We want a robot vacuum with two rotating mops that lift, to sell with the docking station we already build. It's for flats with hard floors, a few rugs and low sofas. Plan on 30,000 a year, made on our own lines, where every new tool has to earn its keep. The robot alone should cost us about €120 to make.

To get under the furniture it can be 95 mm high at most, and it should weigh under 4 kg. It must cross 15 mm door sills, stay off the stairs, and not tip back when the tank is full and the wet mops are up. I want a wiped track of at least 250 mm, at least 8 N on the pads in all, and pads that lift clear of 10 mm carpet pile. Travel at 0.25 m/s or better. Suction should be 5,000 Pa at the fan, with room for 250 ml of dust and 60 ml of usable water. The rating is 14.4 V and 72 W, with 3.3 hours on the lightest setting. Owners must be able to clear hair from the floor brush, empty the dust and change the pads without tools.

The station is fixed. Its bay is 360 mm wide, and bristles may brush its sides. Its charging pins meet the robot's back 66 mm apart and 42 mm above the floor, with 20 V and 2.25 A. Its water nozzle fits an 8 mm valve in the middle of the back, 41 mm up. It empties the dust through a 29 mm port on the robot's right side, 56.5 mm behind the body's centre and 54 mm up.

## Design

## What the brief fixes

The station's bay sets the body at 350 mm across the bumper. I take 3.6 kg dry and about 36 N loaded. The hard cases are a 15 mm sill, wet mops held up behind the axle, and mopping, when the pads take load off the drive wheels.

| Choice | Taken | Weighed | Why it loses |
|---|---|---|---|
| Laser scanner | inside the shell, behind a bumper window | turret on top | its 15.2 mm head on an 86 mm body gives 101 mm |
| Pads | 140 mm, 137 apart | 120 mm, with the same overlap | wipes 237 mm |
| Mop lift | a small motor and crank each | helical sleeve worked by the spin motor | ties lifting to the direction of spin |
| Balance | two steel weights in the nose | battery further forward | only 3.5 mm lies between its pocket and the caster's well |
| Floor-drive motors | brushed | brushless | dearer motors and drivers, against a target of €120 |

The hidden scanner sees roughly 200 degrees ahead, so the robot must turn to map what is behind it.

## Keeping the nose down

The mops sit behind the axle, so the battery goes in front. Two 36 × 25 × 25 mm steel blocks, 176 g each, stand 130 mm ahead of the body's centre. They move the centre of mass 0.352 × 130 / 3.7 = 12 mm forward, to an estimated 15 mm ahead of the axle with a full tank and wet, lifted mops.

Mopping reverses the problem. With 10 N on the pads, the caster carries (36 × 15 + 10 × 104.5) / 122 = 13 N, which leaves at most 13 N for both drive wheels, less what the floor roller carries. Their suspension springs must stay below that, or they lift the body off the pads. A spring pulls about 6 N on a lever 37.5 mm high over a 55 mm arm, which gives 4 N at each tyre. The arm can drop 27 degrees.

## One gearbox family

Each wheel's motor lies on its arm's pivot, so its leads hardly move. Two stepped gears serve several drives: one design appears five times, the other four. That saves tools. Meshing plastic gears alternate acetal and nylon.

| Drive | Needs | Motor and ratio | Gives |
|---|---|---|---|
| Wheel | sill: 18 N × 28.7 mm = 0.52 N m, briefly | 8 mN m × 50 | 0.33 N m, 0.9 peak |
| Mop | 5 N × 48 mm = 0.24 N m at a friction of 1 | 8 mN m × 48.75 | 0.3 N m |
| Mop lift | about 7 N × 10.5 mm = 0.07 N m | bought gear motor | 0.12 N m |
| Roller | to be tested on carpet | 12 mN m × 8 | 0.07 N m |
| Side brush | to be tested | 1.3 mN m × 30 | 0.03 N m |

At the wheel's peak, the last gear's teeth carry 0.9 / 0.016 = 56 N. With the wheel's 18 N, that puts about 74 / (6 × 16) = 0.8 MPa on average on the axle's 6 × 16 mm bronze bush, and more near its ends, because the gear overhangs it. Each mop gear runs in two ball bearings with their centres 16.5 mm apart.

## Pads that press, float and lift

A splined spindle slides through the mop gear. A coil spring and the mop's own weight press each pad down with about 5 N. The pad follows the floor 4 mm down and lifts 15 mm. That is too little on a sill: just before the tyres meet it, 28.7 mm ahead of the axle, it lifts the 10 mm high underside by 5 mm, and the pads' rear edges sink 5 × 174.5 / 28.7 = 30 mm, so they rest on the floor, leave the tyres only their springs' 8 N and can stall the robot. Before release the underside and the raised roller must clear 12 mm there, which leaves the 15 × 174.5 / 122 = 21 mm that the caster causes on the sill, and the lift must grow to 24 mm; whether a new layout of the mop drive keeps that within 95 mm is still to be shown. The crank runs between two hard stops, which give the encoder its zero. The pads' solid parts are 136 mm across on 137 mm centres, so only the fringes mesh and no dry strip remains.

## A roller that owners can clean

The roller hangs in a pivoted frame that rests on the floor by its own weight and floats 6 mm up and 3 mm down. A 55-degree ramp at its nose lets a sill lift it. Two finger latches free the guard, and then the roller comes out. The pads' discs hold by magnets, and the bin lifts out from above.

## Air and water

Air passes through a bellows, the bin, a pleated filter and a duct to the fan. The station's suction opens a rubber flap in the bin's side. The bin holds about 300 ml after taking off filter, inlet and lid grips. The tank holds about 77 ml up to its overflow, and the pump's pipe leaves about 4 ml of that behind.

## Materials and processes at 30,000 a year

| Pieces | Material | Process, and what it asks |
|---|---|---|
| Chassis, covers, bumper, wheel housings | PC-ABS | injection moulding; mostly 2 mm walls, 0.6 to 1 degree of draft on most walls |
| Arm, mop and brush gear cases, wheel hubs | PA6-GF30 | injection moulding; split at a seam or open on one side |
| Gears | acetal, PA6 | injection moulding; gates clear of thrust faces |
| Motor pinions of mops and roller | sintered steel | pressed and sintered |
| Bin, its lid, cliff windows | clear PC | injection moulding |
| Tank, mop discs, roller frame and guard | ABS | injection moulding; the tank is welded |
| Tyres and caster tread; roller fins | TPU; TPE | moulded over their cores |
| Seals; flaps; cloths | foam; EPDM; fabric | die cutting |
| Wheel axles, caster stem | C10C steel | cold heading |
| Lift brackets; contacts; bumper spring | galvanised steel; brass; stainless steel | progressive stamping |
| Counterweights | S235 bar | sawn, drilled, tapped |

Motors, fan, scanner, pump, battery, filter, bearings and sensors are bought as finished units.

## Leads and hoses

The main board lies over the battery. Sockets of the same series and pin count share a pin-out, so a misplaced plug does no harm. Bundles run down both sides. The pump's leads bow outward past the left lift crank, whose tail would touch a straight run when that mop is down, and clear it by about 1.8 mm. The roller's lead has 90 mm to spare, so the module is plugged in before it goes up. Hoses 4 mm across join valve, tank, pump and two nozzles over the pads.

## Assembly and service

The chassis is filled mostly from above: fan duct, wheel arms, brush drive, tank, mop drives, fan, scanner and board. The caster and the cliff sensors go in from below. Six screws from below close the top. The bumper, roller module and battery follow, then the bottom cover with 11 screws. Removing the side brush and then that cover gives access to the battery.

## Check against the brief

| Target | Verdict |
|---|---|
| 95 mm high | met, 86; to be checked again with the higher mop lift |
| 360 mm bay | met, 350 without bristles |
| Under 4 kg | about 3.6 estimated; to be weighed |
| 15 mm sill | missed with a 15 mm lift, as the pads drag; torque suffices; grip and ramps to be tested |
| Stairs | six cliff sensors; to be tested |
| No tipping back | centre of mass estimated ahead of the axle; to be tested |
| 250 mm track | met, 277 |
| 8 N on the pads | about 10 estimated; to be tested |
| Clear of 10 mm pile | met on the level, 15 - 10 = 5 mm with the tyres sunk right in; a caster riding 5 × 122 / 174.5 = 3.5 mm higher uses that up, so sinking on rugs must be measured before the new lift is settled |
| 0.25 m/s | met, 82 / 60 × 0.22 m = 0.30 m/s |
| 5,000 Pa at the fan | met by its rating, at full fan speed only, which 72 W allows while all else takes at most 5 - 2.8 = 2.2 A; with all drives at work an estimated 5,000 × (31 / 40)^(2/3) = 4,200 |
| 250 ml dust, 60 ml water | met, about 300 and 73 |
| 14.4 V | met |
| 72 W | met, 5 A × 14.4 V = 72: full work with the fan at full speed would take an estimated 5.6 A, or 81 W, so the controller then slows the fan to about 31 of its 40 W, at the cost of suction |
| 3.3 hours | 75 Wh allows 23 W on average; to be tested |
| Cleaning without tools | met for roller, bin and pads; the side brush has one screw |
| Station connections | met at the given places; behind the 29 mm port the bore narrows from 25.8 to 23.7 mm, and the bin's own opening is 19 mm wide, so emptying is to be tested on the station; charging takes 16.8 V × 1.8 A = 30 W of its 45 W |
| €120 | not costed; shared gears and brushed motors serve it, but parts and assembly must be priced before release, and each tool weighed against 30,000 a year |

Weak spots remain. Grip while mopping is thin, because the pads and caster take most of the weight; the pads' drag has yet to be worked out against the tyres' hold on a wet floor. The pads reach 24 mm past the round body at the rear corners, so the robot needs more room to turn. The wheel housings may yield in a hard kerb knock, at an estimated 50 N; their walls, about 3 and 2.2 mm thick where they hold the arms, need thickening or ribs there, and then a knock test. The changes that the sill needs before release aren't in the model yet: it still has the 10 mm high underside and the 15 mm mop lift.

design.py (build123d, millimetres) builds the pieces and their assembly, and ends with product, the parts list, where each made piece names the folder of its shop programs. Its other words: bodies: what moves as one, the first standing still; joins: how the copies of a body hold; joints: a tree, each at 0 in the pose drawn; stops: copies that meet at the end of a range; couples: gears, screws, belts and cables; followers: pushed along until they touch; rolls: how it runs on the floor; springs: their two ends; cables: drawn only; order: each copy with the way it comes from, and how far; show: about six seconds of the product at work; along: threaded on before the wire is fixed; bends: pressed aside as the other moves; limbs: a latch, tab or flap that bends as part of its piece; yearly: how many are made in a year; spec: the ratings, loads, sizes and flows of such a product; drives: what moves each axis. Part 1 of 5:

FILE: design.py
"""Robot vacuum with two rotating, lifting mops. It faces -y, and its own left is +x."""
import functools
import math

from build123d import *


# Mouldings and screws
WALL, THIN, THICK, TAB_T = 2, 1.6, 3, 3.5  # THICK: the front, which takes the knocks
DRAFT, STEEP = 1, 0.6  # degrees; STEEP on tall walls
SHUT_OFF, ROUND_SHUT_OFF = 3, 5  # degrees, on straight and on curved edges along which a mould's halves shut
BLEND, THIN_BLEND = WALL / 2, THIN / 2  # radii of inside corners
SCREW_D, SCREW_L, SHORT_L = 2.2, 8, 5  # thread-forming screws
PILOT, CLEAR, WIDE, BOSS, EAR = 1.75, 2.5, 2.9, 5, 6  # WIDE: clearance holes that lie far apart
TIGHT, LEAD_IN = 0.08, 0.4  # the largest interference of a press fit in plastics, and the chamfer at its mouth
GLUE, SQUEEZE = 0.1, 1  # play of a glued seat; foam is so much thicker than its gap
GATE_POCKET = 3, 0.8  # diameter and depth of a pocket that sinks a gate's vestige
SIDES = (1, -1)  # left, right


def polar(radius, bearing):
    """The point at that bearing from straight ahead, positive to the left."""
    return radius * math.sin(math.radians(bearing)), -radius * math.cos(math.radians(bearing))


def step(start, length, angle):
    return start[0] + length * math.cos(math.radians(angle)), start[1] + length * math.sin(math.radians(angle))


def heading(a, b):
    return math.degrees(math.atan2(b[1] - a[1], b[0] - a[0]))


def both(*points):
    return [(side * x, y) for x, y in points for side in SIDES]


def apex(a, from_a, b, from_b):
    """The point at those distances from a and b, to the left of the line from a to b."""
    span = math.dist(a, b)
    return step(a, from_a, heading(a, b) + math.degrees(math.acos((from_a**2 + span**2 - from_b**2) / (2 * from_a * span))))


# Body
BUMPER_R, REAR_R, HEIGHT = 175, 173, 86
FRONT_R = 163.5  # the chassis behind the bumper
SHOULDER = (163, 5), (175, 18)  # where the rear half widens
UNDER_Z, WING_Z, FLOOR_Z, TONGUE_Z, RECESS_Z = 10, 15.5, 21, 25, 29  # undersides
FLOOR_TOP, REAR_FLOOR, TOP_Z, SHELL_Z = FLOOR_Z + WALL, RECESS_Z + WALL, HEIGHT - WALL, HEIGHT - 2 * WALL
FLAT_R, COVER_R, RIM_Z = 135, 164, 16.5  # the bottom cover's ramp
WING_R, WING_Y, RECESS_Y, RECESS_R = 158.3, 59.3, 43.5, 71
TONGUE_W, TONGUE_Y = 26, 140  # docking skid between the mops
COVER_SCREWS = [*both((44.5, -141.5), (55.5, -103.5), (154.5, 4), (126.5, 51.5)), (-90, -67), (111, -80), (0, 37.5)]
SINK_D, SINK = 6.6, 2.4  # their counterbores
LABEL = (-48, 48, -101.5, -51.8)
TOWERS, TOWER_Z, TOWER_BORE = both((45, -117), (84, 20), (52, 159.2)), 74, 6.8  # carry the top shell
LOW_WALL_Z, VIEW_ANGLE = 56, 72  # the front wall stays under the scanner's beam
SHELL_FRONT_R, PLATE_PEGS = 168.5, [(-120, -60), (120, -60), (0, 155)]
PLATE_FRONT_R = 171  # the top plate's nose stays behind the bumper through all of its stroke
LID, HATCH, LID_GAP = (-78, 78, -19, 84), (-68.5, 68.5, -10.75, 75), 0.5  # the gap clears the vestige of the lid's gate
SHELL_GATE = (0, -38)
FINGER_DISH, DISH_DEPTH = (-15, 15, -31, -13), 6  # reaches under the lid's front edge
LID_MAGNETS, MAGNET_D, MAGNET_H, KEEPER_T = both((73.3, 32)), 6, 3, 0.5
KEY_AT, KEY_L, KEY_W = (0, -72), 52, 13
KEY_BOARD, KEY_BOARD_Z, KEY_PITCH, KEY_SCREW_X, KEY_SOCKET = (-38, 38, -12, 18), 75.4, 34, 33, (12, 14.5)
LIGHT_PIPE = 2, 7, 3.2  # diameter, length and collar
VENTS_X, VENTS_Z = [-33 + 6 * k for k in range(12)], (53, 76)
PORT_Y, PORT_Z, PORT_D = 56.5, 54, 29  # the station empties the bin here
CONTACT_BEARINGS, CONTACT_Z, CONTACT_FOOT_Z, CONTACT_R, CONTACT_SCREW_R = (169, 191), 42, 34, 170.2, 162
CONTACT, CONTACT_TAG = (0.5, 7, 8, 13), (1.5, (0, 5))  # thickness, half width, heel and height
VALVE_Z, VALVE_D, DOCK_EYE_X, DOCK_EYE_Y, DOCK_EYE_D, DOCK_EYE_L = 41, 8, 14, 172.4, 6, 7  # refill valve and docking receivers
VALVE_Y, VALVE_SCREW = REAR_R - 0.6, (0, 156.8)

# Bumper
STRIP_R, STRIP_Z, STRIP_TOP, NOTCH_R = (163.5, 172.1), 18.8, 20.7, 170.5
STRIP_SCREW_R, STRIP_SCREWS, STRIP_SINK = 169.4, (-86, -64, -27, -9, 9, 27, 45, 64, 86), 0.6
STRIP_NOTCHES = (10.7, 25.3), (66, 82)
BUMPER_WALL, BUMPER_TRAVEL, BUMPER_TOP = 2.8, 3, TOP_Z - 0.3
FINGERS, FINGER_W, FINGER_T, FINGER_Z = both((74, -132)), 6, 2.4, 29  # guide the bumper and work its switches
SCAN_WINDOW, LASER_WINDOW = (-156, 156, 68, 79), (-22, 22, 41, 52)  # x and z
PANE_FLANGE, PANE_T, PANE_RECESS = 1.8, 1.3, 0.8
BUMPER_GATE = (0, -171.6)  # a rib in the middle of its foot takes the gate, in a notch of the strip
LEAF_T, LEAF_Y, LEAF_Z, LEAF_KNEE, LEAF_ANGLE, LEAF_ARM, LEAF_BEND = 0.4, -164.2, (29.5, 35.5), 28, 14.4, 55.4, 1.6
LEAF_TAB_W, LEAF_TAB_Z, LEAF_TAB_Y, LEAF_SCREWS = 22, 38, -148, both((7, -152))

# Sensors
CLIFFS = [(radius, side * bearing) for radius, bearing in ((159.5, 17.4), (161, 75), (163, 113.8)) for side in SIDES]
CLIFF_L, CLIFF_W, CLIFF_Z = 32, 8.6, 16
SENSOR_SOCKET = 7.9, 4.5, 6  # JST PH, three ways: it stands up through the floor.
CLIFF_PLAY, CLIFF_TAB_W, CLIFF_TAB_T, CLIFF_BARB = 0.05, 3, 1.1, 0.5
CARPET_AT, SLEEVE_D, CARPET_D = (-36.3, -130), 17, 13.5
SLEEVE_COLLAR = 17.8
SCANNER_AT, SCANNER_Z, SCANNER_SCREWS = (0, -134), 52, both((23.5, -128))
LASER_Z, LASER_SCREWS = 40.5, both((13, -144))
WALL_SENSOR, WALL_SENSOR_Z, WALL_SENSOR_PITCH = (152, -50), 79, 26  # radius and bearing
SWITCH_PINS, SWITCH_PITCH, SWITCH_T, SWITCH_HINGE, SWITCH_LIFT = 6.5, 5.08, 5.8, (-5.4, 5.3), 12.5  # subminiature microswitch 13 x 6
SWITCH_SCREW, SWITCH_PILOT, SWITCH_BOSS, SWITCH_POST, SWITCH_GRIP = (1.7, 10), 1.4, 3.8, 3.2, 4.8
SPEAKER_AT, SPEAKER_D, SPEAKER_Z, GRILLE = (102, -101.5), 28, FLOOR_TOP + 1, ((0, 1), (4.6, 6), (9.8, 15))  # rings of holes: radius and count.

# Caster
CASTER_AT, WELL_D, WELL_Z, TRAIL = (0, -130), 52, 34, 10
CASTER_D, CASTER_W, CASTER_PIN, STEM_D, STEM_TOP = 24, 21, 3, 4, 45
CASTER_END_D, CASTER_CORE_D, SCOOP_D, SCOOP = 15, 13.2, 35, 0.6
FORK_Z, CASTER_THRUST, PIN_NECK = 4, 0.4, 2.85  # the fork's lowest point, the core's thrust faces, and the neck that the pin snaps through.

# Two counterweights put the centre of mass 15 ahead of the axle with a full tank and wet, lifted mops.
WEIGHT, WEIGHT_AT, WEIGHT_Z, WEIGHT_TAP = (36, 25, 25), (145.5, 26.5), 32, 8  # a length of square bar; radius and bearing

# Battery and main board
BATTERY, BATTERY_Y, POCKET_Z, BATTERY_LEAD = (135, 38, 38), -80.5, 52, (89.5, -76)  # far forward, so that the robot rests on its caster
BATTERY_SOCKET_L, BATTERY_SOCKET_W, BATTERY_SOCKET_Z = 7, 20, 18
BOARD_Z, BOARD_T = 60, 1.6
BOARD_OUTLINE = [(-84, -110), (84, -110), (84, -16), (-30, -16), (-30, -53), (-84, -53)]
BOARD_SCREWS = [(-63, -86), (63, -86), (0, -86), (63, -33), (-23, -30)]
BOARD_RESTS = [(-63, -64), (28, -64), (63, -64)]
PH, XH = 2, 2.5  # pitches of the two JST series
# Sockets of one series and pin count have one pin-out, so that a plug fits only where it does no harm
SOCKETS = {  # middle, turn, pitch, and the nets from pin 1 on
    "battery": ((77, -86), 90, XH, "PACK PACK PACK NTC GND GND GND"),
    "charge": ((63.5, -22), 0, XH, "GND DOCK GND"),
    "fan": ((35, -27), 0, XH, "VM VM GND GND FAN_PWM FAN_TACH"),
    "roller": ((-23, -44), 90, XH, "ROLLER_A ROLLER_B"),
    "brush": ((-77, -101), 90, XH, "BRUSH_A BRUSH_B"),
    "water": ((77, -25), 90, PH, "VM PUMP +3V3 GND WATER GND"),
    "dock": ((51, -22), 0, XH, "+3V3 GND DOCK_L DOCK_R"),
    "keys": ((12, -46), 0, PH, "+3V3 GND KEY1 KEY2 LAMP"),
    "wall": ((-41, -103), 0, PH, "+3V3 GND WALL"),
    "carpet": ((-30, -103), 0, PH, "+3V3 GND CARPET"),
    "scanner": ((10, -103), 0, PH, "+5V GND SCAN_RX SCAN_TX"),
    "laser": ((28, -103), 0, PH, "+5V GND LASER_RX LASER_TX"),
    "speaker": ((76, -103), 0, PH, "SPEAKER_A SPEAKER_B"),
    "left wheel": ((77, -64), 90, PH, "WHEEL_L_A WHEEL_L_B +3V3 GND COUNT_L_A COUNT_L_B DROP_L GND"),
    "left mop": ((77, -44), 90, PH, "MOP_L_A MOP_L_B LIFT_L_A LIFT_L_B +3V3 GND HEIGHT_L_A HEIGHT_L_B GND"),
    "left sensors": ((58, -103), 0, PH, "+3V3 GND CLIFF_LAMPS CLIFF_L1 CLIFF_L2 CLIFF_L3 BUMP_L"),
    "right wheel": ((-77, -65), 270, PH, "WHEEL_R_A WHEEL_R_B +3V3 GND COUNT_R_A COUNT_R_B DROP_R GND"),
    "right mop": ((-77, -86), 270, PH, "MOP_R_A MOP_R_B LIFT_R_A LIFT_R_B +3V3 GND HEIGHT_R_A HEIGHT_R_B GND"),
    "right sensors": ((-58, -103), 0, PH, "+3V3 GND CLIFF_LAMPS CLIFF_R1 CLIFF_R2 CLIFF_R3 BUMP_R"),
}
BIN_MAGNET, BIN_MAGNET_H, HALL_Y = (40, -5.4), 8, -18.75  # level with the board's Hall switch, it gives 8 mT there; the switch needs 4.5 at most
BIN_MAGNET_Z = BOARD_Z + BOARD_T + 0.7 - BIN_MAGNET_H / 2

# Gears: module and teeth. Heights in a gearbox count from the motor's face
SHIFT, BACKLASH, PIN_D, PIN_L, PIN_Z = 0.3, 0.14, 2, 14, 1.1
FAST_M, MIDDLE_M, SLOW_M = 0.5, 0.7, 0.8
SMALL, LARGE_PINION, FIRST, SECOND, WHEEL_TEETH, MOP_TEETH, ROLLER_TEETH, BRUSH_TEETH, BRUSH_SMALL = 12, 16, 48, 45, 40, 52, 32, 60, 10
PLATE_T, NEAR, FAR, THRUST = 2.4, (3.1, 8.3), (8.7, 13.2), 0.2  # the motor's plate, the two layers of gears, end play
GEAR_GATE_R = 4  # in the recess of a gear's web
PINION_Z = 3.8, 8.5
MOTOR_D, MOTOR_L, MOTOR_SHAFT, MOTOR_BOSS, MOTOR_SCREW_X, MOTOR_ROOM = 27.7, 32.6, 2.3, 10, 8, 22  # 360-size can
WHEEL_MOTOR_L, ENCODER_L, ROLLER_MOTOR_L = 25, 5, 38
SMALL_MOTOR_D, SMALL_MOTOR_L, SMALL_SHAFT, SMALL_BOSS, SMALL_SCREW_X = 24.4, 18, 2, 6.4, 8.5  # 320-size can
SHAFT_FLAT = 0.3  # the motors are ordered with shafts cut to length, and with a flat for a plastic pinion


def centres(module, a, b):
    return module * (a + b) / 2


def room_for(module, count):
    return module * (count + 2) + 0.6


# Drive wheels. In an arm, x runs back from the pivot, y up and z outward
WHEEL_D, WHEEL_W, WHEEL_X, WHEEL_Y, BLOCKS, TREAD, RIM_D = 70, 22, 116.5, 2, 18, 1.8, 62
ARM_X, ARM_W, ARM_SEAM, ARM_L, ARM_DROP = 128, 17, 8.5, 55, 27  # ARM_DROP in degrees
AXLE_Z, PIVOT_Y = WHEEL_D / 2, WHEEL_Y - ARM_L
ARM_FIRST = step((0, 0), centres(FAST_M, SMALL, FIRST), 15.5)
ARM_SECOND = apex(ARM_FIRST, centres(MIDDLE_M, SMALL, SECOND), (ARM_L, 0), centres(SLOW_M, SMALL, WHEEL_TEETH))
ARM_TRAIN = [(0, 0), ARM_FIRST, ARM_SECOND, (ARM_L, 0)]
ARM_ROOMS = [MOTOR_D + 1.1, room_for(FAST_M, FIRST), room_for(MIDDLE_M, SECOND), room_for(SLOW_M, WHEEL_TEETH)]
ARM_EARS = [(0, 18.4), (45, -19), (76.5, 0)]
LEVER_T, LEVER_EYE, LEVER_HEAD = 3, (-17, 37.5), 3.8  # the spring's lever leans forward, so that its arm grows as the wheel drops.
LEVER_BACK, LEVER_HEEL = 1, 33.5  # its heel meets the stop and the drop switch
SLEEVE_OD, SLEEVE_L, TRUNNION_D, AXLE_D, AXLE_HEX, AXLE_DRIVE, BUSH_D, BUSH_L = 31.6, 8, 8, 6, 8, 5, 10, 16
WHEEL_OPENING = [(101.5, -39.5), (126.5, -39.5), (126.5, -44), (146.2, -44), (146.2, 35), (128.6, 35), (128.6, 43), (101.5, 43)]
HOUSING_ROOF, HOUSING_SCREWS = 57, [(121, -75.5), (152, -20), (142.5, 36.5)]
SADDLE_X, OUTER_SADDLE_X, SLEEVE_X = (121, 124), (145.6, 148.2), 119.5  # the arm's two bearings, and where the room for its journal begins.
SPRING_POST_Y, LANE_X = 26.7, 107  # the leads to the mops run in a fork on the housing.

# Roller module. In its gearbox, x runs forward, y up and z to the right
BAY, BAY_Z = (-98, 98, -50, 29), 47.6
ROLLER_D, ROLLER_Y, ROLLER_X, FINS, FIN_TWIST = 38, -22, (-74, 82), 10, 72
ROLLER_Z, TUBE_D, TUBE_BORE, SLEEVE_D_ROLLER = ROLLER_D / 2, 27, 23, 30
GUARD_X, GUARD_Y, GUARD_Z, GUARD_MID = (-79.2, 95.7), (-47, 26), 4, 3.5
RAMP_Y, RAMP_Z = -38.5, 16  # foot and top of the ramp at the module's nose, on which a sill's edge lifts it
MOUTH = (-74.5, 82.5, -36.3, -8.3)
LATCH_X, LATCH_Y, LATCH_PLATE, LATCH_TRAVEL, LATCH_TAIL = 45, 14, (-20.5, 18.5, -7, 7), 5, -26.5
LATCH_ARROW, ARROW_DEPTH = [(-16.5, 1), (-13, -1), (-13, 3)], 0.4
LATCH_POSTS, LATCH_SPRING_Z = ((11, 0), (-13, 4.3)), 10.8
FELTS, FELT = [(GUARD_MID + x, 13.5) for x in (-76, -10.4, 10.4, 76)], (8.5, 6, 2)
FLOAT_AT, FLOAT_ANGLE, FLOAT_PIN = (22, FLOOR_Z), 7.8, 4  # y and z of the pivot
FLOAT_COLLAR, FLOAT_COLLAR_X, FLOAT_PIN_X = 6.4, 97.5, 102  # collars keep both pins in their seats
ARCH_R, DECK_Z, FRAME_X = 20.5, 14, -77
CHIMNEY, CHIMNEY_Z = (-28, 28, -1.5, 12), 42
STOPS_X, STOP_Y, STOP_Z, LUG_W, LUG_Y, LUG_FOOT_Z = (-72, 90), -46.5, 12, 10, -49.2, 17
HOOKS_X, HOOK_Z, BARB, GUARD_POSTS_X = (-62, 80), 25, 0.8, 72
HOOK_CATCH, HOOK_LEAN, HOOK_SLOT = HOOK_Z + WALL + 0.15, 0.12, 3
LEDGE, LEDGE_H, LATCH_NOSE_Z = 2, 4, GUARD_Z + 1  # the guard's ledges over the latches, and the top of a latch's chamfer.
# The module's own weight lays the fins on the floor, and it can sink 3 more before its lugs' feet meet the stops
LUG_REACH = math.dist((LUG_Y, LUG_FOOT_Z), FLOAT_AT)
FLOAT_DROP = math.degrees(math.asin((FLOAT_AT[1] - STOP_Z) / LUG_REACH) - math.asin((FLOAT_AT[1] - LUG_FOOT_Z) / LUG_REACH))
ROLLER_MOTOR = (33, 57)
ROLLER_IDLER = step((-ROLLER_Y, ROLLER_Z), centres(MIDDLE_M, ROLLER_TEETH, ROLLER_TEETH), 66)
ROLLER_FIRST = apex(ROLLER_IDLER, centres(MIDDLE_M, SMALL, ROLLER_TEETH), ROLLER_MOTOR, centres(FAST_M, LARGE_PINION, FIRST))
ROLLER_TRAIN = [ROLLER_MOTOR, ROLLER_FIRST, ROLLER_IDLER, (-ROLLER_Y, ROLLER_Z)]
ROLLER_CASE = [(47, RAMP_Z), (-RAMP_Y, 4), (-20, 4), (-26, 8), (-26, 25), (-3, 25), (2.5, 42), (2.5, 58), (12, 74), (40, 71), (47, 60)]
ROLLER_CASE_W, ROLLER_CASE_SCREWS, ROLLER_PLATE_SCREWS = 19, [(-12, 12), (39.5, 18), (17, 66.2)], [(-4, 18.5), (8, 38.5), (42, 32)]
DRIVE_SQUARE, END_CAP_X = 5.2, 84

BRUSH_AT, BRUSH_ANGLE, BRUSH_HUB_D, BRUSH_ARM_R, BRUSH_ARM_W, BRUSH_R = (-113.5, -97.5), 29.5, 26, 41, 5.5, 83
DISH_R, DISH_FLOOR_R, DISH_BLEND = 35, 25, 14
BRUSH_FACE, BRUSH_FLOOR, BRUSH_SQUARE, BRUSH_SEAT = 37, 25, 4.4, 12
BRUSH_STEP = step(BRUSH_AT, centres(FAST_M, BRUSH_SMALL, BRUSH_TEETH), 0)
BRUSH_MOTOR = step(BRUSH_STEP, centres(FAST_M, SMALL, BRUSH_TEETH), 55)
BRUSH_TRAIN, BRUSH_ROOMS = [BRUSH_MOTOR, BRUSH_STEP, BRUSH_AT], [MOTOR_ROOM, room_for(FAST_M, BRUSH_TEETH), room_for(FAST_M, BRUSH_TEETH)]
BRUSH_EARS, BRUSH_MOUNTS = [(-104.5, -116), (-104.5, -79), (-76, -101)], [(-88, -118), (-131, -84)]

# Mops. In a drive, x runs outward along the lift motor from the spindle
MOP_X, MOP_Y, CLOTH_D, CLOTH_T, LOOPS, MOP_HUB_D, MOP_RING_D, MOP_LIFT = 68.5, 106.5, 140, 6, 60, 33, 11.5, 15
DISC_D, DISC_Z, GUTTER_R, STEM_HEX, STEM_Z, KEEPER_SEAT = 128, 7, 37, 8, 19.5, 5.4
MOP_TURN, MOP_FACE, MOP_FLOOR = 25, 46.8, 32.9
MOP_SECOND = step((0, 0), centres(SLOW_M, SMALL, MOP_TEETH), 5)
MOP_FIRST = step(MOP_SECOND, centres(MIDDLE_M, SMALL, SECOND), -60)
MOP_MOTOR = step(MOP_FIRST, centres(FAST_M, LARGE_PINION, FIRST), -75)
MOP_TRAIN = [MOP_MOTOR, MOP_FIRST, MOP_SECOND, (0, 0)]
MOP_ROOMS = [MOTOR_ROOM, room_for(FAST_M, FIRST), room_for(MIDDLE_M, SECOND), room_for(SLOW_M, MOP_TEETH)]
MOP_EARS, MOP_MOUNTS = [step((0, 0), 26.4, 170), step((0, 0), 26.4, 90), (22.5, -27), (46.5, -1.8)], [step((0, 0), 27.8, 130), step((0, 0), 27.8, -70)]
MOP_BEARING = 17, 26, 5  # 6803
SPLINE_D, SPLINE_TIP_D, SPLINE_W, SPLINES, SPLINE_PLAY = 11.4, 14.2, 2.4, 6, 0.12  # greased
SPINDLE_Z, SPINDLE_POST, SPRING_SEAT, HUB_FOOT, HUB_CEILING, CAP_Z, CAP_D = 11, 5.4, 27, 25, 54, 64, 22
MOP_DROP = 4  # so far a mop follows the floor down
CRANK_R, CRANK_W, CRANK_PIN, CRANK_STOP, LIFT_Y, LIFT_X = 10.5, 5, 3.5, 9, -8.3, 17  # CRANK_STOP: from the crank's axis down to its stop
CRANK_HUB = 5.4  # turns between the heads of its motor's screws
CRANK_START = math.degrees(math.asin((MOP_LIFT - MOP_DROP) / 2 / CRANK_R))  # below level, where it takes the mop off the floor
CRANK_END = math.degrees(math.asin((MOP_LIFT + MOP_DROP) / 2 / CRANK_R))  # below and above level, at its stops
LIFT_Z = CAP_Z - CRANK_PIN / 2 + (MOP_LIFT - MOP_DROP) / 2
BRACKET_T, BRACKET_Z, BRACKET_W, BRACKET_FOOT, BRACKET_SCREWS = 1, 54.5, 14, (13, 26), [(25, LIFT_Y + y) for y in (-9.3, 9.3)]
BRACKET_NECK, BRACKET_TOP, LIFT_BOSS, LIFT_CLEAR, LIFT_SCREW_X = 3, 5, 4.2, 1.8, 4.5

# Air and water
BIN, BIN_STEP_Y, BIN_Z, BIN_STEP_Z, BIN_TOP = (-66, 66, -10.5, 70), 33, 32, 50.6, 80.5
BIN_LID_Z, BIN_SEAL_T, BIN_SEAL_W = BIN_TOP + 1, 1.5, 3
CATCH_Y, CATCH_W, CATCH_T, CATCH_Z, LOOP_LEG, LOOP_T, LOOP_LEAN = 20, 10, 1.2, 70, 3, 1.3, 2  # the lid's two latches; LOOP_LEAN in degrees
STANDPIPE_Z, INLET_LEDGE, INLET_FLAP_T = 64, 6, 0.5
BELLOWS_LIP = BIN_STEP_Z + 0.4
FILTER, FILTER_FLANGE = (-39, 39, 48, 76), 3  # x and z
DUCT_Y, DUCT_W, DUCT_Z, TUNNEL_W, TUNNEL_Z = (74, 86), 88, 81, 40, 46
FAN_AT, FAN_D, FAN_Z, FAN_INLET, FAN_SCREWS = (0, 120), 66, 48, 28, [(-30, 143), *both((34, 101))]
TANK, TANK_Z, TANK_TOP = [(72, 44.5), (160, 44.5), (146, 79.5), (72, 79.5)], 34, 76
TANK_SCREWS, TANK_RESTS = [(97, 84), (133, 84)], [(80, 50), (110, 56)]
TANK_LOW, TANK_LOW_Z, DIRECTOR = (60, 96, 30, 100), 71, 0.4  # DIRECTOR: the ridge that the ultrasound melts
TANK_RIM = TANK_Z + THIN + DIRECTOR
OVERFLOW_AT, OVERFLOW_D, OVERFLOW_BORE, OVERFLOW_Z = (116, 59), 5.6, 3, (28.5, 51, 72)  # foot, waist and mouth
LEVEL_SENSOR, LEVEL_X = (12, 2, 33), 85
WATER_LANE_X, LEVEL_LEAD_Z = 91, 72.5  # the level sensor's leads pass the left middle tower under the pump's, below the face that the top shell closes on.
TANK_STEP, TANK_STEP_Z, TANK_BARBS = (60, 93, 67, 90), 44, [(78, 73.5), (87, 73.5)]
PUMP_AT, PUMP_D, NOZZLES, BARB_D = (71, 142.5), 19, both((40, 130)), 3.2
PUMP_SCREWS, PUMP_EAR_Z = [step(PUMP_AT, 13.2, angle) for angle in (125, -5)], REAR_FLOOR + 7


# ---------------------------------------------------------------- sketches and features


def discs(diameter, *places):
    with BuildSketch() as sketch:
        with Locations(*(places or [(0, 0)])):
            Circle(diameter / 2)
    return sketch.sketch


def rect(x0, x1, y0, y1, radius=0, grow=0):
    with BuildSketch() as sketch:
        with Locations(((x0 + x1) / 2, (y0 + y1) / 2)):
            Rectangle(abs(x1 - x0) + 2 * grow, abs(y1 - y0) + 2 * grow)
        if radius:
            fillet(sketch.vertices(), radius)
    return sketch.sketch


def poly(points, radius=0):
    turn = sum(a[0] * b[1] - b[0] * a[1] for a, b in zip(points, [*points[1:], points[0]]))
    with BuildSketch() as sketch:
        Polygon(*(points if turn > 0 else points[::-1]), align=None)
        if radius:
            fillet(sketch.vertices(), radius)
    return sketch.sketch


def slot(a, b, width):
    with BuildSketch() as sketch:
        with Locations(Location(((a[0] + b[0]) / 2, (a[1] + b[1]) / 2), heading(a, b))):
            SlotCenterToCenter(math.dist(a, b), width)
    return sketch.sketch


def hexagon(across_flats):
    with BuildSketch() as sketch:
        RegularPolygon(across_flats / 2, 6, major_radius=False)
    return sketch.sketch


def splines(play=0):
    keys = union([Rot(0, 0, 360 * k / SPLINES) * rect(0, SPLINE_TIP_D / 2, -SPLINE_W / 2, SPLINE_W / 2, grow=play) for k in range(SPLINES)])
    return discs(SPLINE_D + 2 * play) + keys


def square(width, radius=0):
    return rect(-width / 2, width / 2, -width / 2, width / 2, radius)


def sector(inner, outer, first, last):
    """Part of a ring round the body, between two bearings."""
    wedge = poly([(0, 0), *[polar(2 * outer, first + (last - first) * k / 4) for k in range(5)]])
    return (discs(2 * outer) - discs(2 * inner)) & wedge


def union(outlines):
    first, *others = outlines
    return first + others if others else first


def grown(outline, by):
    with BuildSketch() as sketch:
        add(outline)
        offset(amount=by, kind=Kind.INTERSECTION)
    return sketch.sketch


def at_rim(radius, bearing):
    """A place whose x runs along the rim and whose -y points outward."""
    return Location(polar(radius, bearing), bearing)


@functools.cache
def teeth(module, count, shift):
    """Involute teeth of 20 degrees, the first on +x."""
    angle = math.radians(20)
    pitch = module * count / 2
    base, tip, root = pitch * math.cos(angle), pitch + module * (1 + shift), pitch - module * (1.25 - shift)
    involute = lambda a: math.tan(a) - a
    half = lambda r: math.degrees((math.pi / 2 + 2 * shift * math.tan(angle) - BACKLASH) / count + involute(angle) - involute(math.acos(min(base / r, 1))))
    start = max(base, root) if base > root + 0.05 else root
    radii = [start, (start + tip) / 2, tip]
    edges = []
    for k in range(count):
        point = lambda r, way, tooth=k: step((0, 0), r, 360 * tooth / count + way * half(r))
        gap = [point(start, 1), point(root, 1), point(root, -1, k + 1), point(start, -1, k + 1)] if start > root else [point(root, 1), point(root, -1, k + 1)]
        edges += [Edge.make_three_point_arc(*[point(r, -1) for r in radii]), Edge.make_line(point(tip, -1), point(tip, 1))]
        edges += [Edge.make_three_point_arc(*[point(r, 1) for r in radii[::-1]]), *[Edge.make_line(a, b) for a, b in zip(gap, gap[1:])]]
    return Face(Wire(edges))


def bent_strip(points, thickness, radius):
    with BuildSketch() as sketch:
        with BuildLine():
            FilletPolyline(*points, radius=radius + thickness / 2)
        trace(line_width=thickness)
    return sketch.sketch


def drawn(outline, start, end, draft=DRAFT, on=Plane.XY):
    """The outline, true at start, extruded to end with its sides leaning in by the draft (out, if that is negative)."""
    solids = []
    for face in outline.faces():
        solid = Solid.extrude(face.moved(Pos(0, 0, start)), (0, 0, end - start))
        if draft:
            sides = [side for side in solid.faces() if abs(side.normal_at().Z) < 0.5]
            solid = solid.draft(sides, Plane((0, 0, start), z_dir=(0, 0, end - start)), draft)
        solids.append(on * solid)
    return Part(solids)


def turned(profile, at=(0, 0), radius=0):
    """A profile of (radius, z) revolved about an upright axis."""
    return Pos(*at) * Solid.revolve((Plane.XZ * poly(profile, radius)).face(), 360, Axis.Z)


def pad(outline, start, end, draft=DRAFT, on=Plane.XY):
    add(drawn(outline, start, end, draft, on))


def pocket(outline, start, end, draft=DRAFT, on=Plane.XY):
    add(drawn(outline, start, end, draft, on), mode=Mode.SUBTRACT)


def holes(diameter, places, start, end, on=Plane.XY):
    pocket(discs(diameter, *places), start, end, 0, on)


def inside_corners(part, *heights):
    """The sharp edges at which two faces meet in a hollow: all, or the level ones at those heights."""
    faces, corners = {}, ShapeList()
    for face in part.faces():
        for edge in face.edges():
            if not heights or any(all(abs((edge @ k).Z - z) < 0.01 for k in (0, 0.5, 1)) for z in heights):
                faces.setdefault(edge, []).append(face)
    for edge, pair in faces.items():
        first, second = pair[0].normal_at(edge @ 0.5), pair[-1].normal_at(edge @ 0.5)
        if first.get_angle(second) > 20 and part.is_inside(edge @ 0.5 + (first - second) * 0.05):
            corners.append(edge)
    return corners


def eased(part, radius, z):
    """The part with its level edges at that height rounded."""
    return part.solid().fillet(radius, part.edges().filter_by_position(Axis.Z, z - 0.01, z + 0.01))


def tight(diameter):
    """Interference of a press fit in plastics: about one per cent of a small diameter."""
    return min(round(0.008 * diameter + 0.004, 2), TIGHT)


def seat(diameter, places, mouth, floor, grip=None, play=0):
    """Holes for a pin, bush or bearing of that diameter, with a lead-in; tight, unless they have play. A deep one is straight for grip at its floor, and drafted above."""
    radius, lead = (diameter + (play or -tight(diameter))) / 2, math.copysign(LEAD_IN, floor - mouth)
    flare = (abs(floor - mouth) - LEAD_IN - grip) * math.tan(math.radians(STEEP)) if grip else 0
    band = [(radius, floor - math.copysign(grip, lead))] if grip else []
    profile = [(0, mouth), (radius + flare + LEAD_IN, mouth), (radius + flare, mouth + lead), *band, (radius, floor), (0, floor)]
    add([turned(profile, place) for place in places], mode=Mode.SUBTRACT)


def pilots(places, mouth, floor):
    """Drafted holes for thread-forming screws."""
    return drawn(discs(PILOT + 0.07, *places), mouth, floor, STEEP)


def ribs(lines, thickness=1.3):
    return union([slot(a, b, thickness) for a, b in lines])


def screw_posts(places, foot, top, floor=None):
    """Bosses from foot to top, with pilot holes down to floor."""
    pad(discs(BOSS, *places), top, foot, -DRAFT)
    add(pilots(places, top, foot if floor is None else floor), mode=Mode.SUBTRACT)


def ears(places, train, width):
    """Lugs that tie screw places to the nearest shaft of a gearbox."""
    return union([slot(p, step(p, width, heading(p, min(train, key=lambda shaft: math.dist(shaft, p)))), width) for p in places])


def gear_room(train, rooms, wall=0):
    return union([discs(room + 2 * wall, shaft) for shaft, room in zip(train, rooms)])


def motor_screws(train, reach=MOTOR_SCREW_X):
    return [step(train[0], reach, heading(train[0], train[1]) + way) for way in (90, -90)]


def motor_seat(train, start, end, boss=MOTOR_BOSS, reach=MOTOR_SCREW_X, screw=2.8):
    holes(boss + 0.1, train[:1], start, end)
    holes(screw, motor_screws(train, reach), start, end)


def web(outer, inner, z0, z1, thickness=THIN):
    """Cores a gear from both sides, between its rim and its hub."""
    ring = discs(outer) - discs(inner)
    pocket(ring, z0, (z0 + z1 - thickness) / 2, 3)
    pocket(ring, z1, (z0 + z1 + thickness) / 2, 3)


def mop_place(side):
    return Pos(side * MOP_X, MOP_Y) * Rot(0, 0, 90 - side * (90 - MOP_TURN))


def on_mop(side, points):
    return [tuple((mop_place(side) * Pos(x, side * y)).position)[:2] for x, y in points]


def ramp_z(point):
    """Height of the bottom cover's underside."""
    return UNDER_Z + max(math.hypot(*point) - FLAT_R, 0) * (RIM_Z - UNDER_Z) / (COVER_R - FLAT_R)


def cover_seat(point):
    return round(ramp_z(point) + SINK, 1)


def cliff_plan(grow, radius):
    return rect(-CLIFF_L / 2, CLIFF_L / 2, -CLIFF_W / 2, CLIFF_W / 2, radius, grow)


def cliff_outline(places, grow=0, radius=1):
    return union([at_rim(*place) * cliff_plan(grow, radius) for place in places])


def socket_plan(grow=0):
    length, width, _ = SENSOR_SOCKET
    return rect(-length / 2, length / 2, -width / 2, width / 2, grow=grow)


def left_and_right(outline):
    return outline + outline.mirror(Plane.YZ)


def switch_pins(place):
    """Where a switch has its peg and its screw."""
    return [tuple((place * Pos(way * SWITCH_PINS / 2, 0)).position)[:2] for way in SIDES]


def switch_pair(x, y, z):
    """A left and a right microswitch whose levers' tips face forward at x."""
    return [Pos(x + 4, y, z) * Rot(0, 0, 180), Pos(-x - 4, y, z + SWITCH_T) * Rot(180, 0, 0)]


BUMP_SWITCHES = switch_pair(FINGERS[0][0], FINGERS[0][1] + FINGER_T / 2 + 8.9, FLOOR_TOP)
DROP_SWITCHES = switch_pair(ARM_X + ARM_SEAM - LEVER_T / 2, PIVOT_Y + 22, HOUSING_ROOF + THIN + SWITCH_POST)


# ---------------------------------------------------------------- chassis and covers


def body_plan(front=FRONT_R, inset=0):
    (x0, y0), (x1, y1) = SHOULDER
    shoulder = [(x0 - inset - 5, y0 + inset / 2 - 5.4), (x1 - inset, y1 + inset / 2), (x1, 200)]
    rear = discs(2 * (REAR_R - inset)) & poly([*shoulder, *[(-x, y) for x, y in shoulder[::-1]]])
    nose = discs(2 * (front - inset)) & rect(-200, 200, -200, -4)
    return discs(2 * (FRONT_R - inset)) + rear + (nose if front > FRONT_R else None)


@functools.cache
def body_skin(inset=0):
    return drawn(body_plan(inset=inset), SHELL_Z, WING_Z + inset, STEEP)


def cover_bay(grow=0):
    """Where the chassis makes way for the bottom cover and the bumper's strip."""
    return rect(-200, 200, -200, SHOULDER[0][1] + 0.5 + grow) + (discs(2 * (WING_R + grow)) & rect(-200, 200, -200, WING_Y + grow))


def mop_recess(grow=0):
    return discs(2 * (RECESS_R + grow), *both((MOP_X, MOP_Y))) + rect(-MOP_X, MOP_X, RECESS_Y - grow, 120) + rect(-125, 125, 120, 200)


def tongue(inset=0):
    half = TONGUE_W / 2 - inset
    flare = rect(-half - 9, half + 9, 160, 180) - discs(2 * (9 + inset), *both((TONGUE_W / 2 + 9, 160)))
    return slot((0, TONGUE_Y + TONGUE_W / 2), (0, 180), 2 * half) + flare


def wheel_well(grow=0):
    """Inside of the curb round a wheel and its arm, for the left side."""
    inner = WHEEL_OPENING[0][0]
    return rect(inner, 129, -39.5, 39.5, grow=grow) + rect(SADDLE_X[1], OUTER_SADDLE_X[0], -70, 30, grow=grow)


def saddle(width, lean=DRAFT):
    """A half-round seat on the arms' pivot, open upward: y and z."""
    foot = step((0, 0), width / 2, -lean)
    return Pos(PIVOT_Y, AXLE_Z) * (discs(width) + poly([*both(foot), *both(step(foot, 25, 90 - lean))[::-1]]))


def motor_ways():
    """A trough for each wheel's motor, through the corner of the roller's bay. Its bottom is open, where the floor would run out thin.."""
    start, half = BAY[1] - 0.6, 10.5
    trough = drawn(saddle(MOTOR_D + 1, SHUT_OFF), start - 3, SLEEVE_X, 0, Plane.YZ) & drawn(rect(start, ARM_X, -90, 0), FLOOR_Z, BOARD_Z, -SHUT_OFF)
    way = trough + drawn(rect(start, SADDLE_X[0], PIVOT_Y - half, PIVOT_Y + half), FLOOR_Z, FLOOR_TOP + 4, -SHUT_OFF)
    return [way, way.mirror(Plane.YZ)]


def hoods(grow=0):
    """The pockets that open downward: for battery, caster, roller, the rear cliff sensors and the top shell's screws."""
    length, width, _ = BATTERY
    battery = rect(-length / 2 - 1, length / 2 + 1, BATTERY_Y - width / 2 - 1, BATTERY_Y + width / 2 + 1, 2 + grow, grow)
    rooms = [eased(drawn(battery, FLOOR_Z, POCKET_Z + grow, STEEP), BLEND + grow, POCKET_Z + grow),
             drawn(discs(WELL_D + 2 * grow, CASTER_AT), FLOOR_Z, WELL_Z + grow),
             eased(drawn(rect(*BAY, 1.5 + grow, grow), FLOOR_Z, BAY_Z + grow, STEEP), BLEND + grow, BAY_Z + grow),
             drawn(cliff_outline(CLIFFS[4:], 1.3 * grow, 1 + grow), WING_Z, FLOOR_Z + grow, DRAFT if grow else 0)]
    return rooms + [drawn(discs(TOWER_BORE + 1.6 * grow, *TOWERS), FLOOR_Z, TOWER_Z - WALL + grow, STEEP)]


def chassis_shell():
    def down_to(floor, plan):
        return eased(drawn(plan, SHELL_Z, floor, STEEP), BLEND, floor)

    with BuildSketch() as inside:
        add(body_plan(inset=WALL))
        fillet(inside.vertices(), WALL)
    with BuildPart() as room:
        add(down_to(WING_Z + WALL, inside.sketch))
        pocket(cover_bay(WALL), WING_Z, FLOOR_TOP + 2 * BLEND)
        add(down_to(FLOOR_TOP, inside.sketch))
        add(drawn(sector(FRONT_R - 2 * THICK, FRONT_R + 3, -58, 58), SHELL_Z, FLOOR_Z, -STEEP) - down_to(FLOOR_TOP, discs(2 * (FRONT_R - THICK))), mode=Mode.SUBTRACT)
        pocket(mop_recess(WALL), WING_Z, REAR_FLOOR)
        add(drawn(tongue(WALL), REAR_FLOOR, TONGUE_Z + WALL) & body_skin(WALL))
        add(hoods(WALL), mode=Mode.SUBTRACT)
    with BuildPart() as well:
        add(hoods(WALL)[1])
        pad(discs(WELL_D + 4 * WALL, CASTER_AT), FLOOR_Z, FLOOR_TOP, 0)
        fillet(inside_corners(well.part), BLEND)
    with BuildPart() as shell:
        add(body_skin())
        pocket(cover_bay(), WING_Z, FLOOR_Z)
        add(drawn(mop_recess(), WING_Z, RECESS_Z) - drawn(tongue(), TONGUE_Z, RECESS_Z + 1, -10), mode=Mode.SUBTRACT)
        add(hoods(), mode=Mode.SUBTRACT)
        add(room.part, mode=Mode.SUBTRACT)
        fillet(inside_corners(shell.part, TONGUE_Z + WALL, RECESS_Z, REAR_FLOOR, WELL_Z, BAY_Z + WALL), BLEND)
        fillet([corner for corner in inside_corners(shell.part, FLOOR_TOP) if abs(corner.center().X) < BAY[1] + 2 * WALL and corner.center().Y > CASTER_AT[1]], BLEND)
        add(well.part - hoods()[:2])
    return shell.part


def wall_notches():
    """The front wall is cut down for the scanner, the cliff sensors, the obstacle laser and the side brush's gearbox"""
    return [drawn(sector(FRONT_R - 7, FRONT_R + 3, -VIEW_ANGLE, VIEW_ANGLE), SHELL_Z, LOW_WALL_Z, ROUND_SHUT_OFF),
            drawn(cliff_outline(CLIFFS[:4], 1.4, 2), FLOOR_TOP, SHELL_Z, -SHUT_OFF),
            drawn(rect(-24, 24, -170, -156.9), WELL_Z + WALL, SHELL_Z, -SHUT_OFF),
            drawn(at_rim(FRONT_R, heading((0, 0), BRUSH_AT) + 90) * rect(-17.5, 17.5, -4, 7), FLOOR_TOP, SHELL_Z, -SHUT_OFF)]


def chassis_posts():
    """Places, foot, top, and the floor of the pilot holes."""
    roof = WELL_Z + WALL
    return [(both(*HOUSING_SCREWS), FLOOR_TOP, AXLE_Z, FLOOR_TOP), (SCANNER_SCREWS, roof, SCANNER_Z, SCANNER_Z - 13), (LASER_SCREWS, roof, LASER_Z, WELL_Z), (LEAF_SCREWS, roof, LEAF_TAB_Z, WELL_Z - 1),
            (BOARD_SCREWS[:3], POCKET_Z + WALL, BOARD_Z, POCKET_Z), (BOARD_SCREWS[3:], BAY_Z + WALL, BOARD_Z, BAY_Z + WALL), (BRUSH_MOUNTS, FLOOR_TOP, BRUSH_FACE - PLATE_T, FLOOR_TOP),
            ([p for side in SIDES for p in on_mop(side, MOP_MOUNTS)], REAR_FLOOR, MOP_FACE - PLATE_T, REAR_FLOOR), (FAN_SCREWS, REAR_FLOOR, FAN_Z, FAN_Z - 14),
            (TANK_SCREWS + [polar(CONTACT_SCREW_R, b) for b in CONTACT_BEARINGS], REAR_FLOOR, TANK_Z, RECESS_Z),
            (PUMP_SCREWS, REAR_FLOOR, PUMP_EAR_Z, REAR_FLOOR), ([VALVE_SCREW], TONGUE_Z + WALL, VALVE_Z - VALVE_D / 2, RECESS_Z)]


WEIGHTS = [(WEIGHT_AT[0], side * WEIGHT_AT[1]) for side in SIDES]
WEIGHT_SCREWS = [polar(*place) for place in WEIGHTS]


def weight_cradles():
    """Walls that hold each counterweight square, and take its knocks together with the front wall."""
    x, y = WEIGHT[0] / 2 + 0.3, WEIGHT[1] / 2 + 0.3
    corner = rect(-x - THIN, 8, y, y + THIN) + rect(-x - THIN, -x, -1, y + THIN)
    return left_and_right(at_rim(*WEIGHT_AT) * (corner + rect(x, x + THIN, -y - 2.5, -7)))

def make_chassis():
    switch_pegs, switch_screws = zip(*[switch_pins(place) for place in BUMP_SWITCHES])
    with BuildPart() as chassis:
        add(chassis_shell())
        add(wall_notches(), mode=Mode.SUBTRACT)
        # Curbs round the wheels, with the lower halves of the arms' bearings
        curb = wheel_well(2.2) + rect(*SADDLE_X, -73, -39.5, grow=0.2) + rect(*OUTER_SADDLE_X, -68, -40) + rect(99, 102, -39.5, 29)
        add([drawn(left_and_right(curb), AXLE_Z, FLOOR_TOP, -STEEP) & body_skin(0.5), drawn(left_and_right(rect(*SADDLE_X, -66, -40)), FLOOR_Z, 17)])
        pocket(left_and_right(wheel_well() & discs(2 * (FRONT_R - WALL - 0.9))), AXLE_Z, FLOOR_Z, STEEP)
        add(motor_ways(), mode=Mode.SUBTRACT)
        saddles = (SLEEVE_OD + 0.3, SLEEVE_X, 127), (TRUNNION_D + 0.3, 145, 149.6)
        add([drawn(saddle(width), side * x0, side * x1, 0, Plane.YZ) for width, x0, x1 in saddles for side in SIDES], mode=Mode.SUBTRACT)
        # Bosses for the bottom cover, sockets for the front cliff windows, and the posts and seats inside
        feet = [(place, cover_seat(place) + THIN) for place in COVER_SCREWS]
        add([*[drawn(discs(BOSS, place), foot, FLOOR_Z, -DRAFT) for place, foot in feet],
             *[drawn(discs(BOSS, place), foot + 7.5, FLOOR_TOP, -DRAFT) for place, foot in feet if foot + 7 > FLOOR_TOP],
             drawn(cliff_outline(CLIFFS[:4], 1.2, 2) - cliff_outline(CLIFFS[:4]), FLOOR_Z, FLOOR_Z - 3, 0),
             drawn(cliff_outline(CLIFFS[:4], 1.2, 2) - discs(2 * (FRONT_R - WALL)), FLOOR_Z, FLOOR_TOP, 0)])
        add([*[drawn(discs(BOSS, *places), top, foot, -DRAFT) for places, foot, top, _ in chassis_posts()],
             drawn(discs(1.9, *switch_pegs), FLOOR_TOP, FLOOR_TOP + 3, 0),
             drawn(discs(SWITCH_BOSS, *switch_screws), FLOOR_TOP - SWITCH_GRIP, FLOOR_Z, -DRAFT),
             drawn(discs(SPEAKER_D + 2.8, SPEAKER_AT) - discs(SPEAKER_D - 3, SPEAKER_AT), FLOOR_TOP, SPEAKER_Z, 0),
             drawn(discs(SPEAKER_D + 2.8, SPEAKER_AT) - discs(SPEAKER_D + GLUE, SPEAKER_AT), SPEAKER_Z, SPEAKER_Z + 2, 0),
             drawn(union([slot(place, step(place, THIN, heading(CASTER_AT, place)), BOSS) for place in LEAF_SCREWS]), WELL_Z, WELL_Z - 1, 0),
             drawn(discs(STEM_D + 4, CASTER_AT), STEM_TOP, WELL_Z + WALL, -DRAFT),
             drawn(discs(STEM_D + 4, CASTER_AT), WELL_Z, WELL_Z - 1),
             drawn(discs(3, *BOARD_RESTS), BOARD_Z, POCKET_Z + WALL, -DRAFT),
             drawn(discs(3, *TANK_RESTS), TANK_Z, REAR_FLOOR, -DRAFT),
             drawn(discs(BARB_D, *NOZZLES), REAR_FLOOR + 6, REAR_FLOOR, -DRAFT),
             drawn(discs(7, *WEIGHT_SCREWS), WEIGHT_Z, FLOOR_TOP, -DRAFT),
             drawn(weight_cradles(), FLOOR_TOP - 1, WEIGHT_Z + 8, STEEP),
             drawn(duct_plan(-THIN - 0.2) - duct_plan(-THIN - 1.4), REAR_FLOOR, REAR_FLOOR + 1.5, 0),
             drawn(left_and_right(rect(20, 21.4, 50, 64)), REAR_FLOOR, BIN_Z, 0),
             drawn(left_and_right(rect(BIN[1] - 0.3, BIN[1] + 1.3, 39, 44)), REAR_FLOOR + 6, REAR_FLOOR, -STEEP)])
        roots = inside_corners(chassis.part, *{foot for _, foot, _, _ in chassis_posts()})
        fillet([root for root in roots if root.is_closed and BOSS < root.length / math.pi < 2 * BOSS], BLEND / 2)
        # Ribs that tie the towers, the caster's well and the hoods together
        front = [((45, -112.5), (45, -102)), ((48, -121), (67.5, -145.8)), ((26.5, -124), (41, -118.5))]
        gussets = [(step(CASTER_AT, 3.4, heading(CASTER_AT, end)), end) for end in both((22, -145.5), (15, -107.5))]
        rear = [((70, 30.5), (70, 39)), ((100.5, 30), (100.5, 41))]
        add([drawn(left_and_right(ribs(front)) + ribs([((97, -73), (141.5, -79))]), FLOOR_TOP + 9, FLOOR_TOP - 1, -STEEP) & body_skin(1),
             drawn(ribs(gussets), STEM_TOP - 1, WELL_Z + WALL, -STEEP),
             drawn(rect(-11, 11, -106, -101.5), WELL_Z + WALL, FLOOR_TOP, -DRAFT) - hoods()[1],
             drawn(union([at_rim(*place) * rect(-CLIFF_L / 2, CLIFF_L / 2, -9, -6) for place in CLIFFS[4:]]), FLOOR_TOP, WING_Z + WALL, -DRAFT) & body_skin(0.5),
             drawn(left_and_right(ribs(rear)), REAR_FLOOR + 6, FLOOR_TOP - 1, -STEEP) & body_skin(1) - drawn(mop_recess(1), WING_Z, REAR_FLOOR - 1)])
        # Holes for screws, leads, shafts, water, sound and the bumper's fingers
        fingers = union([rect(x - FINGER_W / 2 - 0.25, x + FINGER_W / 2 + 0.25, y - FINGER_T / 2, y + FINGER_T / 2 + BUMPER_TRAVEL + 0.5) for x, y in FINGERS])
        cliff_ways = socket_plan(0.4) + left_and_right(rect(CLIFF_L / 2 - 1.7, CLIFF_L / 2, -CLIFF_TAB_W / 2 - 0.3, CLIFF_TAB_W / 2 + 0.3))
        leads = union([at_rim(*place) * cliff_ways for place in CLIFFS]) + discs(12, CARPET_AT) + Pos(*BATTERY_LEAD) * rect(-4.5, 4.5, -BATTERY_SOCKET_W / 2 - 1, BATTERY_SOCKET_W / 2 + 1, 1)
        grille = [step(SPEAKER_AT, radius, 360 * k / count) for radius, count in GRILLE for k in range(count)]
        drive_way = rect(BAY[0] + 0.6, -30.5, BAY[2] + 0.6, -11) + rect(BAY[0] + 0.6, -74, -12, 4)
        add([*[pilots(places, top, floor) for places, _, top, floor in chassis_posts()],
             drawn(discs(PILOT, *COVER_SCREWS), UNDER_Z, 27, 0),
             drawn(discs(SWITCH_PILOT, *switch_screws), FLOOR_TOP - SWITCH_GRIP, FLOOR_TOP, 0),
             drawn(discs(3, *grille) + discs(12, BRUSH_AT) + fingers + leads, FLOOR_Z, FLOOR_TOP, 0),
             drawn(discs(MOP_BEARING[1] + 4.6, *both((MOP_X, MOP_Y))), RECESS_Z, REAR_FLOOR, 0),
             drawn(discs(1.3, *NOZZLES), RECESS_Z, REAR_FLOOR + 6, 0),
             drawn(discs(OVERFLOW_D + 0.8, OVERFLOW_AT), RECESS_Z, REAR_FLOOR, 0),
             drawn(discs(3.4, *WEIGHT_SCREWS), WEIGHT_Z, FLOOR_Z, -STEEP),
             drawn(discs(CLEAR, *TOWERS), TOWER_Z - WALL, TOWER_Z, 0),
             drawn(discs(STEM_D + 0.2, CASTER_AT), WELL_Z - 1, STEM_TOP, 0),
             drawn(drive_way + rect(*CHIMNEY, 6, 5.8), BAY_Z - BLEND, BAY_Z + WALL, 0)], mode=Mode.SUBTRACT)
        pocket(cliff_outline(CLIFFS[4:], 1.3, 2.3), WING_Z, WING_Z + 0.6, 0)  # a shallow surround for each rear cliff window
        # The roller module's pivots; exhaust slots, contacts, receivers and refill valve in the rear wall; the emptying port
        contacts = union([Pos(polar(REAR_R, b)[0], CONTACT_Z) * rect(-6, 6, -3, 3, 2) for b in CONTACT_BEARINGS])
        add([drawn(discs(FLOAT_PIN + 0.3, FLOAT_AT), -103, 103, 0, Plane.YZ),
             drawn(union([slot((x, VENTS_Z[0]), (x, VENTS_Z[1]), 3) for x in VENTS_X]) + contacts + discs(VALVE_D + 0.2, (0, VALVE_Z)) + discs(DOCK_EYE_D + 0.04, *both((DOCK_EYE_X, VALVE_Z))), -175, -163, 0, Plane.XZ),
             drawn(discs(PORT_D, (PORT_Y, PORT_Z)), -175, -150, 0, Plane.YZ)], mode=Mode.SUBTRACT)
    return chassis.part


@functools.cache
def cover_form(lift=0):
    """All that lies above the bottom cover's underside, or above a face so much higher."""
    beyond = COVER_R + 8
    lens = turned([(0, UNDER_Z + lift), (FLAT_R, UNDER_Z + lift), (beyond, ramp_z((beyond, 0)) + lift), (beyond, 40), (0, 40)])
    rim, floor, low, high = DISH_R + lift / 2, DISH_FLOOR_R + lift / 2, UNDER_Z + lift - 0.2, RIM_Z + lift - 0.3
    with BuildSketch() as dish:
        Polygon((0, 5), (rim + 6, 5), (rim + 6, low), (rim, low), (floor, high), (0, high), align=None)
        fillet([corner for corner in dish.vertices() if corner.X in (rim, floor)], DISH_BLEND)
    return lens - Pos(*BRUSH_AT) * Solid.revolve((Plane.XZ * dish.sketch).face(), 360, Axis.Z)


def cover_blank():
    """The bottom cover's outline, from the chassis' floor down."""
    return drawn(discs(2 * COVER_R) & cover_bay(-0.3), FLOOR_Z, UNDER_Z - 1, ROUND_SHUT_OFF) - drawn(mop_recess(0.3), FLOOR_Z, UNDER_Z - 1, -DRAFT)


def cover_openings():
    """For the roller, the caster, the wheels, the cliff windows and the side brush."""
    return [drawn(rect(*BAY, 1) + discs(WELL_D, CASTER_AT), UNDER_Z, FLOOR_Z),
            drawn(left_and_right(poly(WHEEL_OPENING, 1.5)), UNDER_Z, FLOOR_Z, SHUT_OFF),
            drawn(cliff_outline(CLIFFS[:4], 1.5, 2.4), FLOOR_Z, UNDER_Z, -SHUT_OFF),
            drawn(discs(BRUSH_HUB_D + 1.5, BRUSH_AT) + rect(BRUSH_AT[0] - 2, BRUSH_AT[0] + 2, BRUSH_AT[1], BRUSH_AT[1] + 15.5), RIM_Z - 1, FLOOR_Z)]


def stop_ways():
    """Above each of the roller module's stops the bay's rim leans back"""
    return [drawn(rect(x - 2, x + 2, BAY[2], STOP_Y), STOP_Z, FLOOR_Z, -SHUT_OFF) for x in STOPS_X]


def make_bottom_cover():
    x0, x1, y0, y1 = LABEL
    with BuildPart() as cover:
        add(cover_form() - cover_form(WALL))
        # Rims that rise to the chassis: round the bay and the caster, inboard of the wheels and along the rear edge
        rims = rect(*BAY, 2, THIN) + discs(WELL_D + 2 * THIN, CASTER_AT) + discs(SLEEVE_COLLAR + 2 * THIN, CARPET_AT) + left_and_right(rect(98, 102.5, -39.5, 29))
        add(drawn(rims, FLOOR_Z, UNDER_Z, -DRAFT) & cover_form(1))
        add(drawn((mop_recess(0.3 + THIN) + rect(-150, 150, WING_Y - 0.3 - THIN, 70)) & rect(-146, 146, 20, 70), FLOOR_Z, UNDER_Z, -DRAFT) & cover_form(1))
        add(Part([drawn(discs(SINK_D + 2.6, place), cover_seat(place) + THIN, UNDER_Z, -DRAFT) for place in COVER_SCREWS]) & cover_form(1))
        # Ribs that back the cover against the chassis where it rides over a sill
        grid = [((20.5, -112), (74, -112)), ((59, -112), (59, -138)), ((74, -112), (74, -90)), ((74, -62), (74, -51)), ((0, -56), (74, -56)), ((24, 30), (24, 43))]
        add(drawn(left_and_right(ribs(grid)), FLOOR_Z - 0.4, UNDER_Z, -STEEP) & cover_form(1))
        add(cover_blank(), mode=Mode.INTERSECT)
        add(cover_openings(), mode=Mode.SUBTRACT)
        add(turned([(COVER_R - 3.5, UNDER_Z), (COVER_R + 1, UNDER_Z), (COVER_R + 1, RIM_Z + 1.6), (COVER_R - 3.5, RIM_Z - 1.2)]), mode=Mode.SUBTRACT)  # lead-in for sills
        holes(SLEEVE_D - TIGHT, [CARPET_AT], UNDER_Z, UNDER_Z + 3)
        pocket(discs(SLEEVE_COLLAR + 0.1, CARPET_AT), UNDER_Z + 3, FLOOR_Z, -STEEP)
        add([drawn(discs(SINK_D, place), UNDER_Z, cover_seat(place)) for place in COVER_SCREWS], mode=Mode.SUBTRACT)
        holes(WIDE, COVER_SCREWS, UNDER_Z, FLOOR_Z)
        pocket(poly([(x0, y0), (x1 - 6, y0), (x1, y0 + 6), (x1, y1), (x0, y1)], 1), UNDER_Z, UNDER_Z + 0.3, 0)  # recess for the rating label
        pocket(left_and_right(poly([(106, 42), (127.5, 42), (127.5, 34), (131.5, 34), (131.5, 46.3), (112, 46.3)])), UNDER_Z, UNDER_Z + 0.8, 0)
        # The roller module's stops and the lower halves of its pivots
        pad(union([rect(x - 2, x + 2, BAY[2] - 1, STOP_Y) for x in STOPS_X]), UNDER_Z, STOP_Z, 0)
        add(stop_ways(), mode=Mode.SUBTRACT)
        holes(FLOAT_PIN + 0.3, [FLOAT_AT], -103, 103, Plane.YZ)
        pad(left_and_right(rect(BATTERY[0] / 2 + 0.3, BATTERY[0] / 2 + 1.5, BATTERY_Y - 12, BATTERY_Y + 12)), UNDER_Z + WALL + 3, UNDER_Z + WALL, -DRAFT)
    return cover.part


WALL_SENSOR_SCREWS = [tuple((at_rim(*WALL_SENSOR) * Pos(way * WALL_SENSOR_PITCH / 2, 0)).position)[:2] for way in SIDES]
KEY_SCREWS = [(KEY_AT[0] + side * KEY_SCREW_X, KEY_AT[1]) for side in SIDES]


def key_outline(grow=0):
    return slot((-(KEY_L - KEY_W) / 2, 0), ((KEY_L - KEY_W) / 2, 0), KEY_W + 2 * grow)


def hatch():
    """The way for the bin."""
    return drawn(rect(*HATCH, 4) + rect(-4, 4, HATCH[2] - 0.5, 0), TOP_Z, BIN_STEP_Z, STEEP)


def well_reach():
    """The bin's well has walls so far back: to the emptying duct on the right, and further on the left.."""
    return drawn(poly([(-80, -20), (80, -20), (80, 64), (-80, 34)]), SHELL_Z, BIN_STEP_Z + 2, SHUT_OFF)
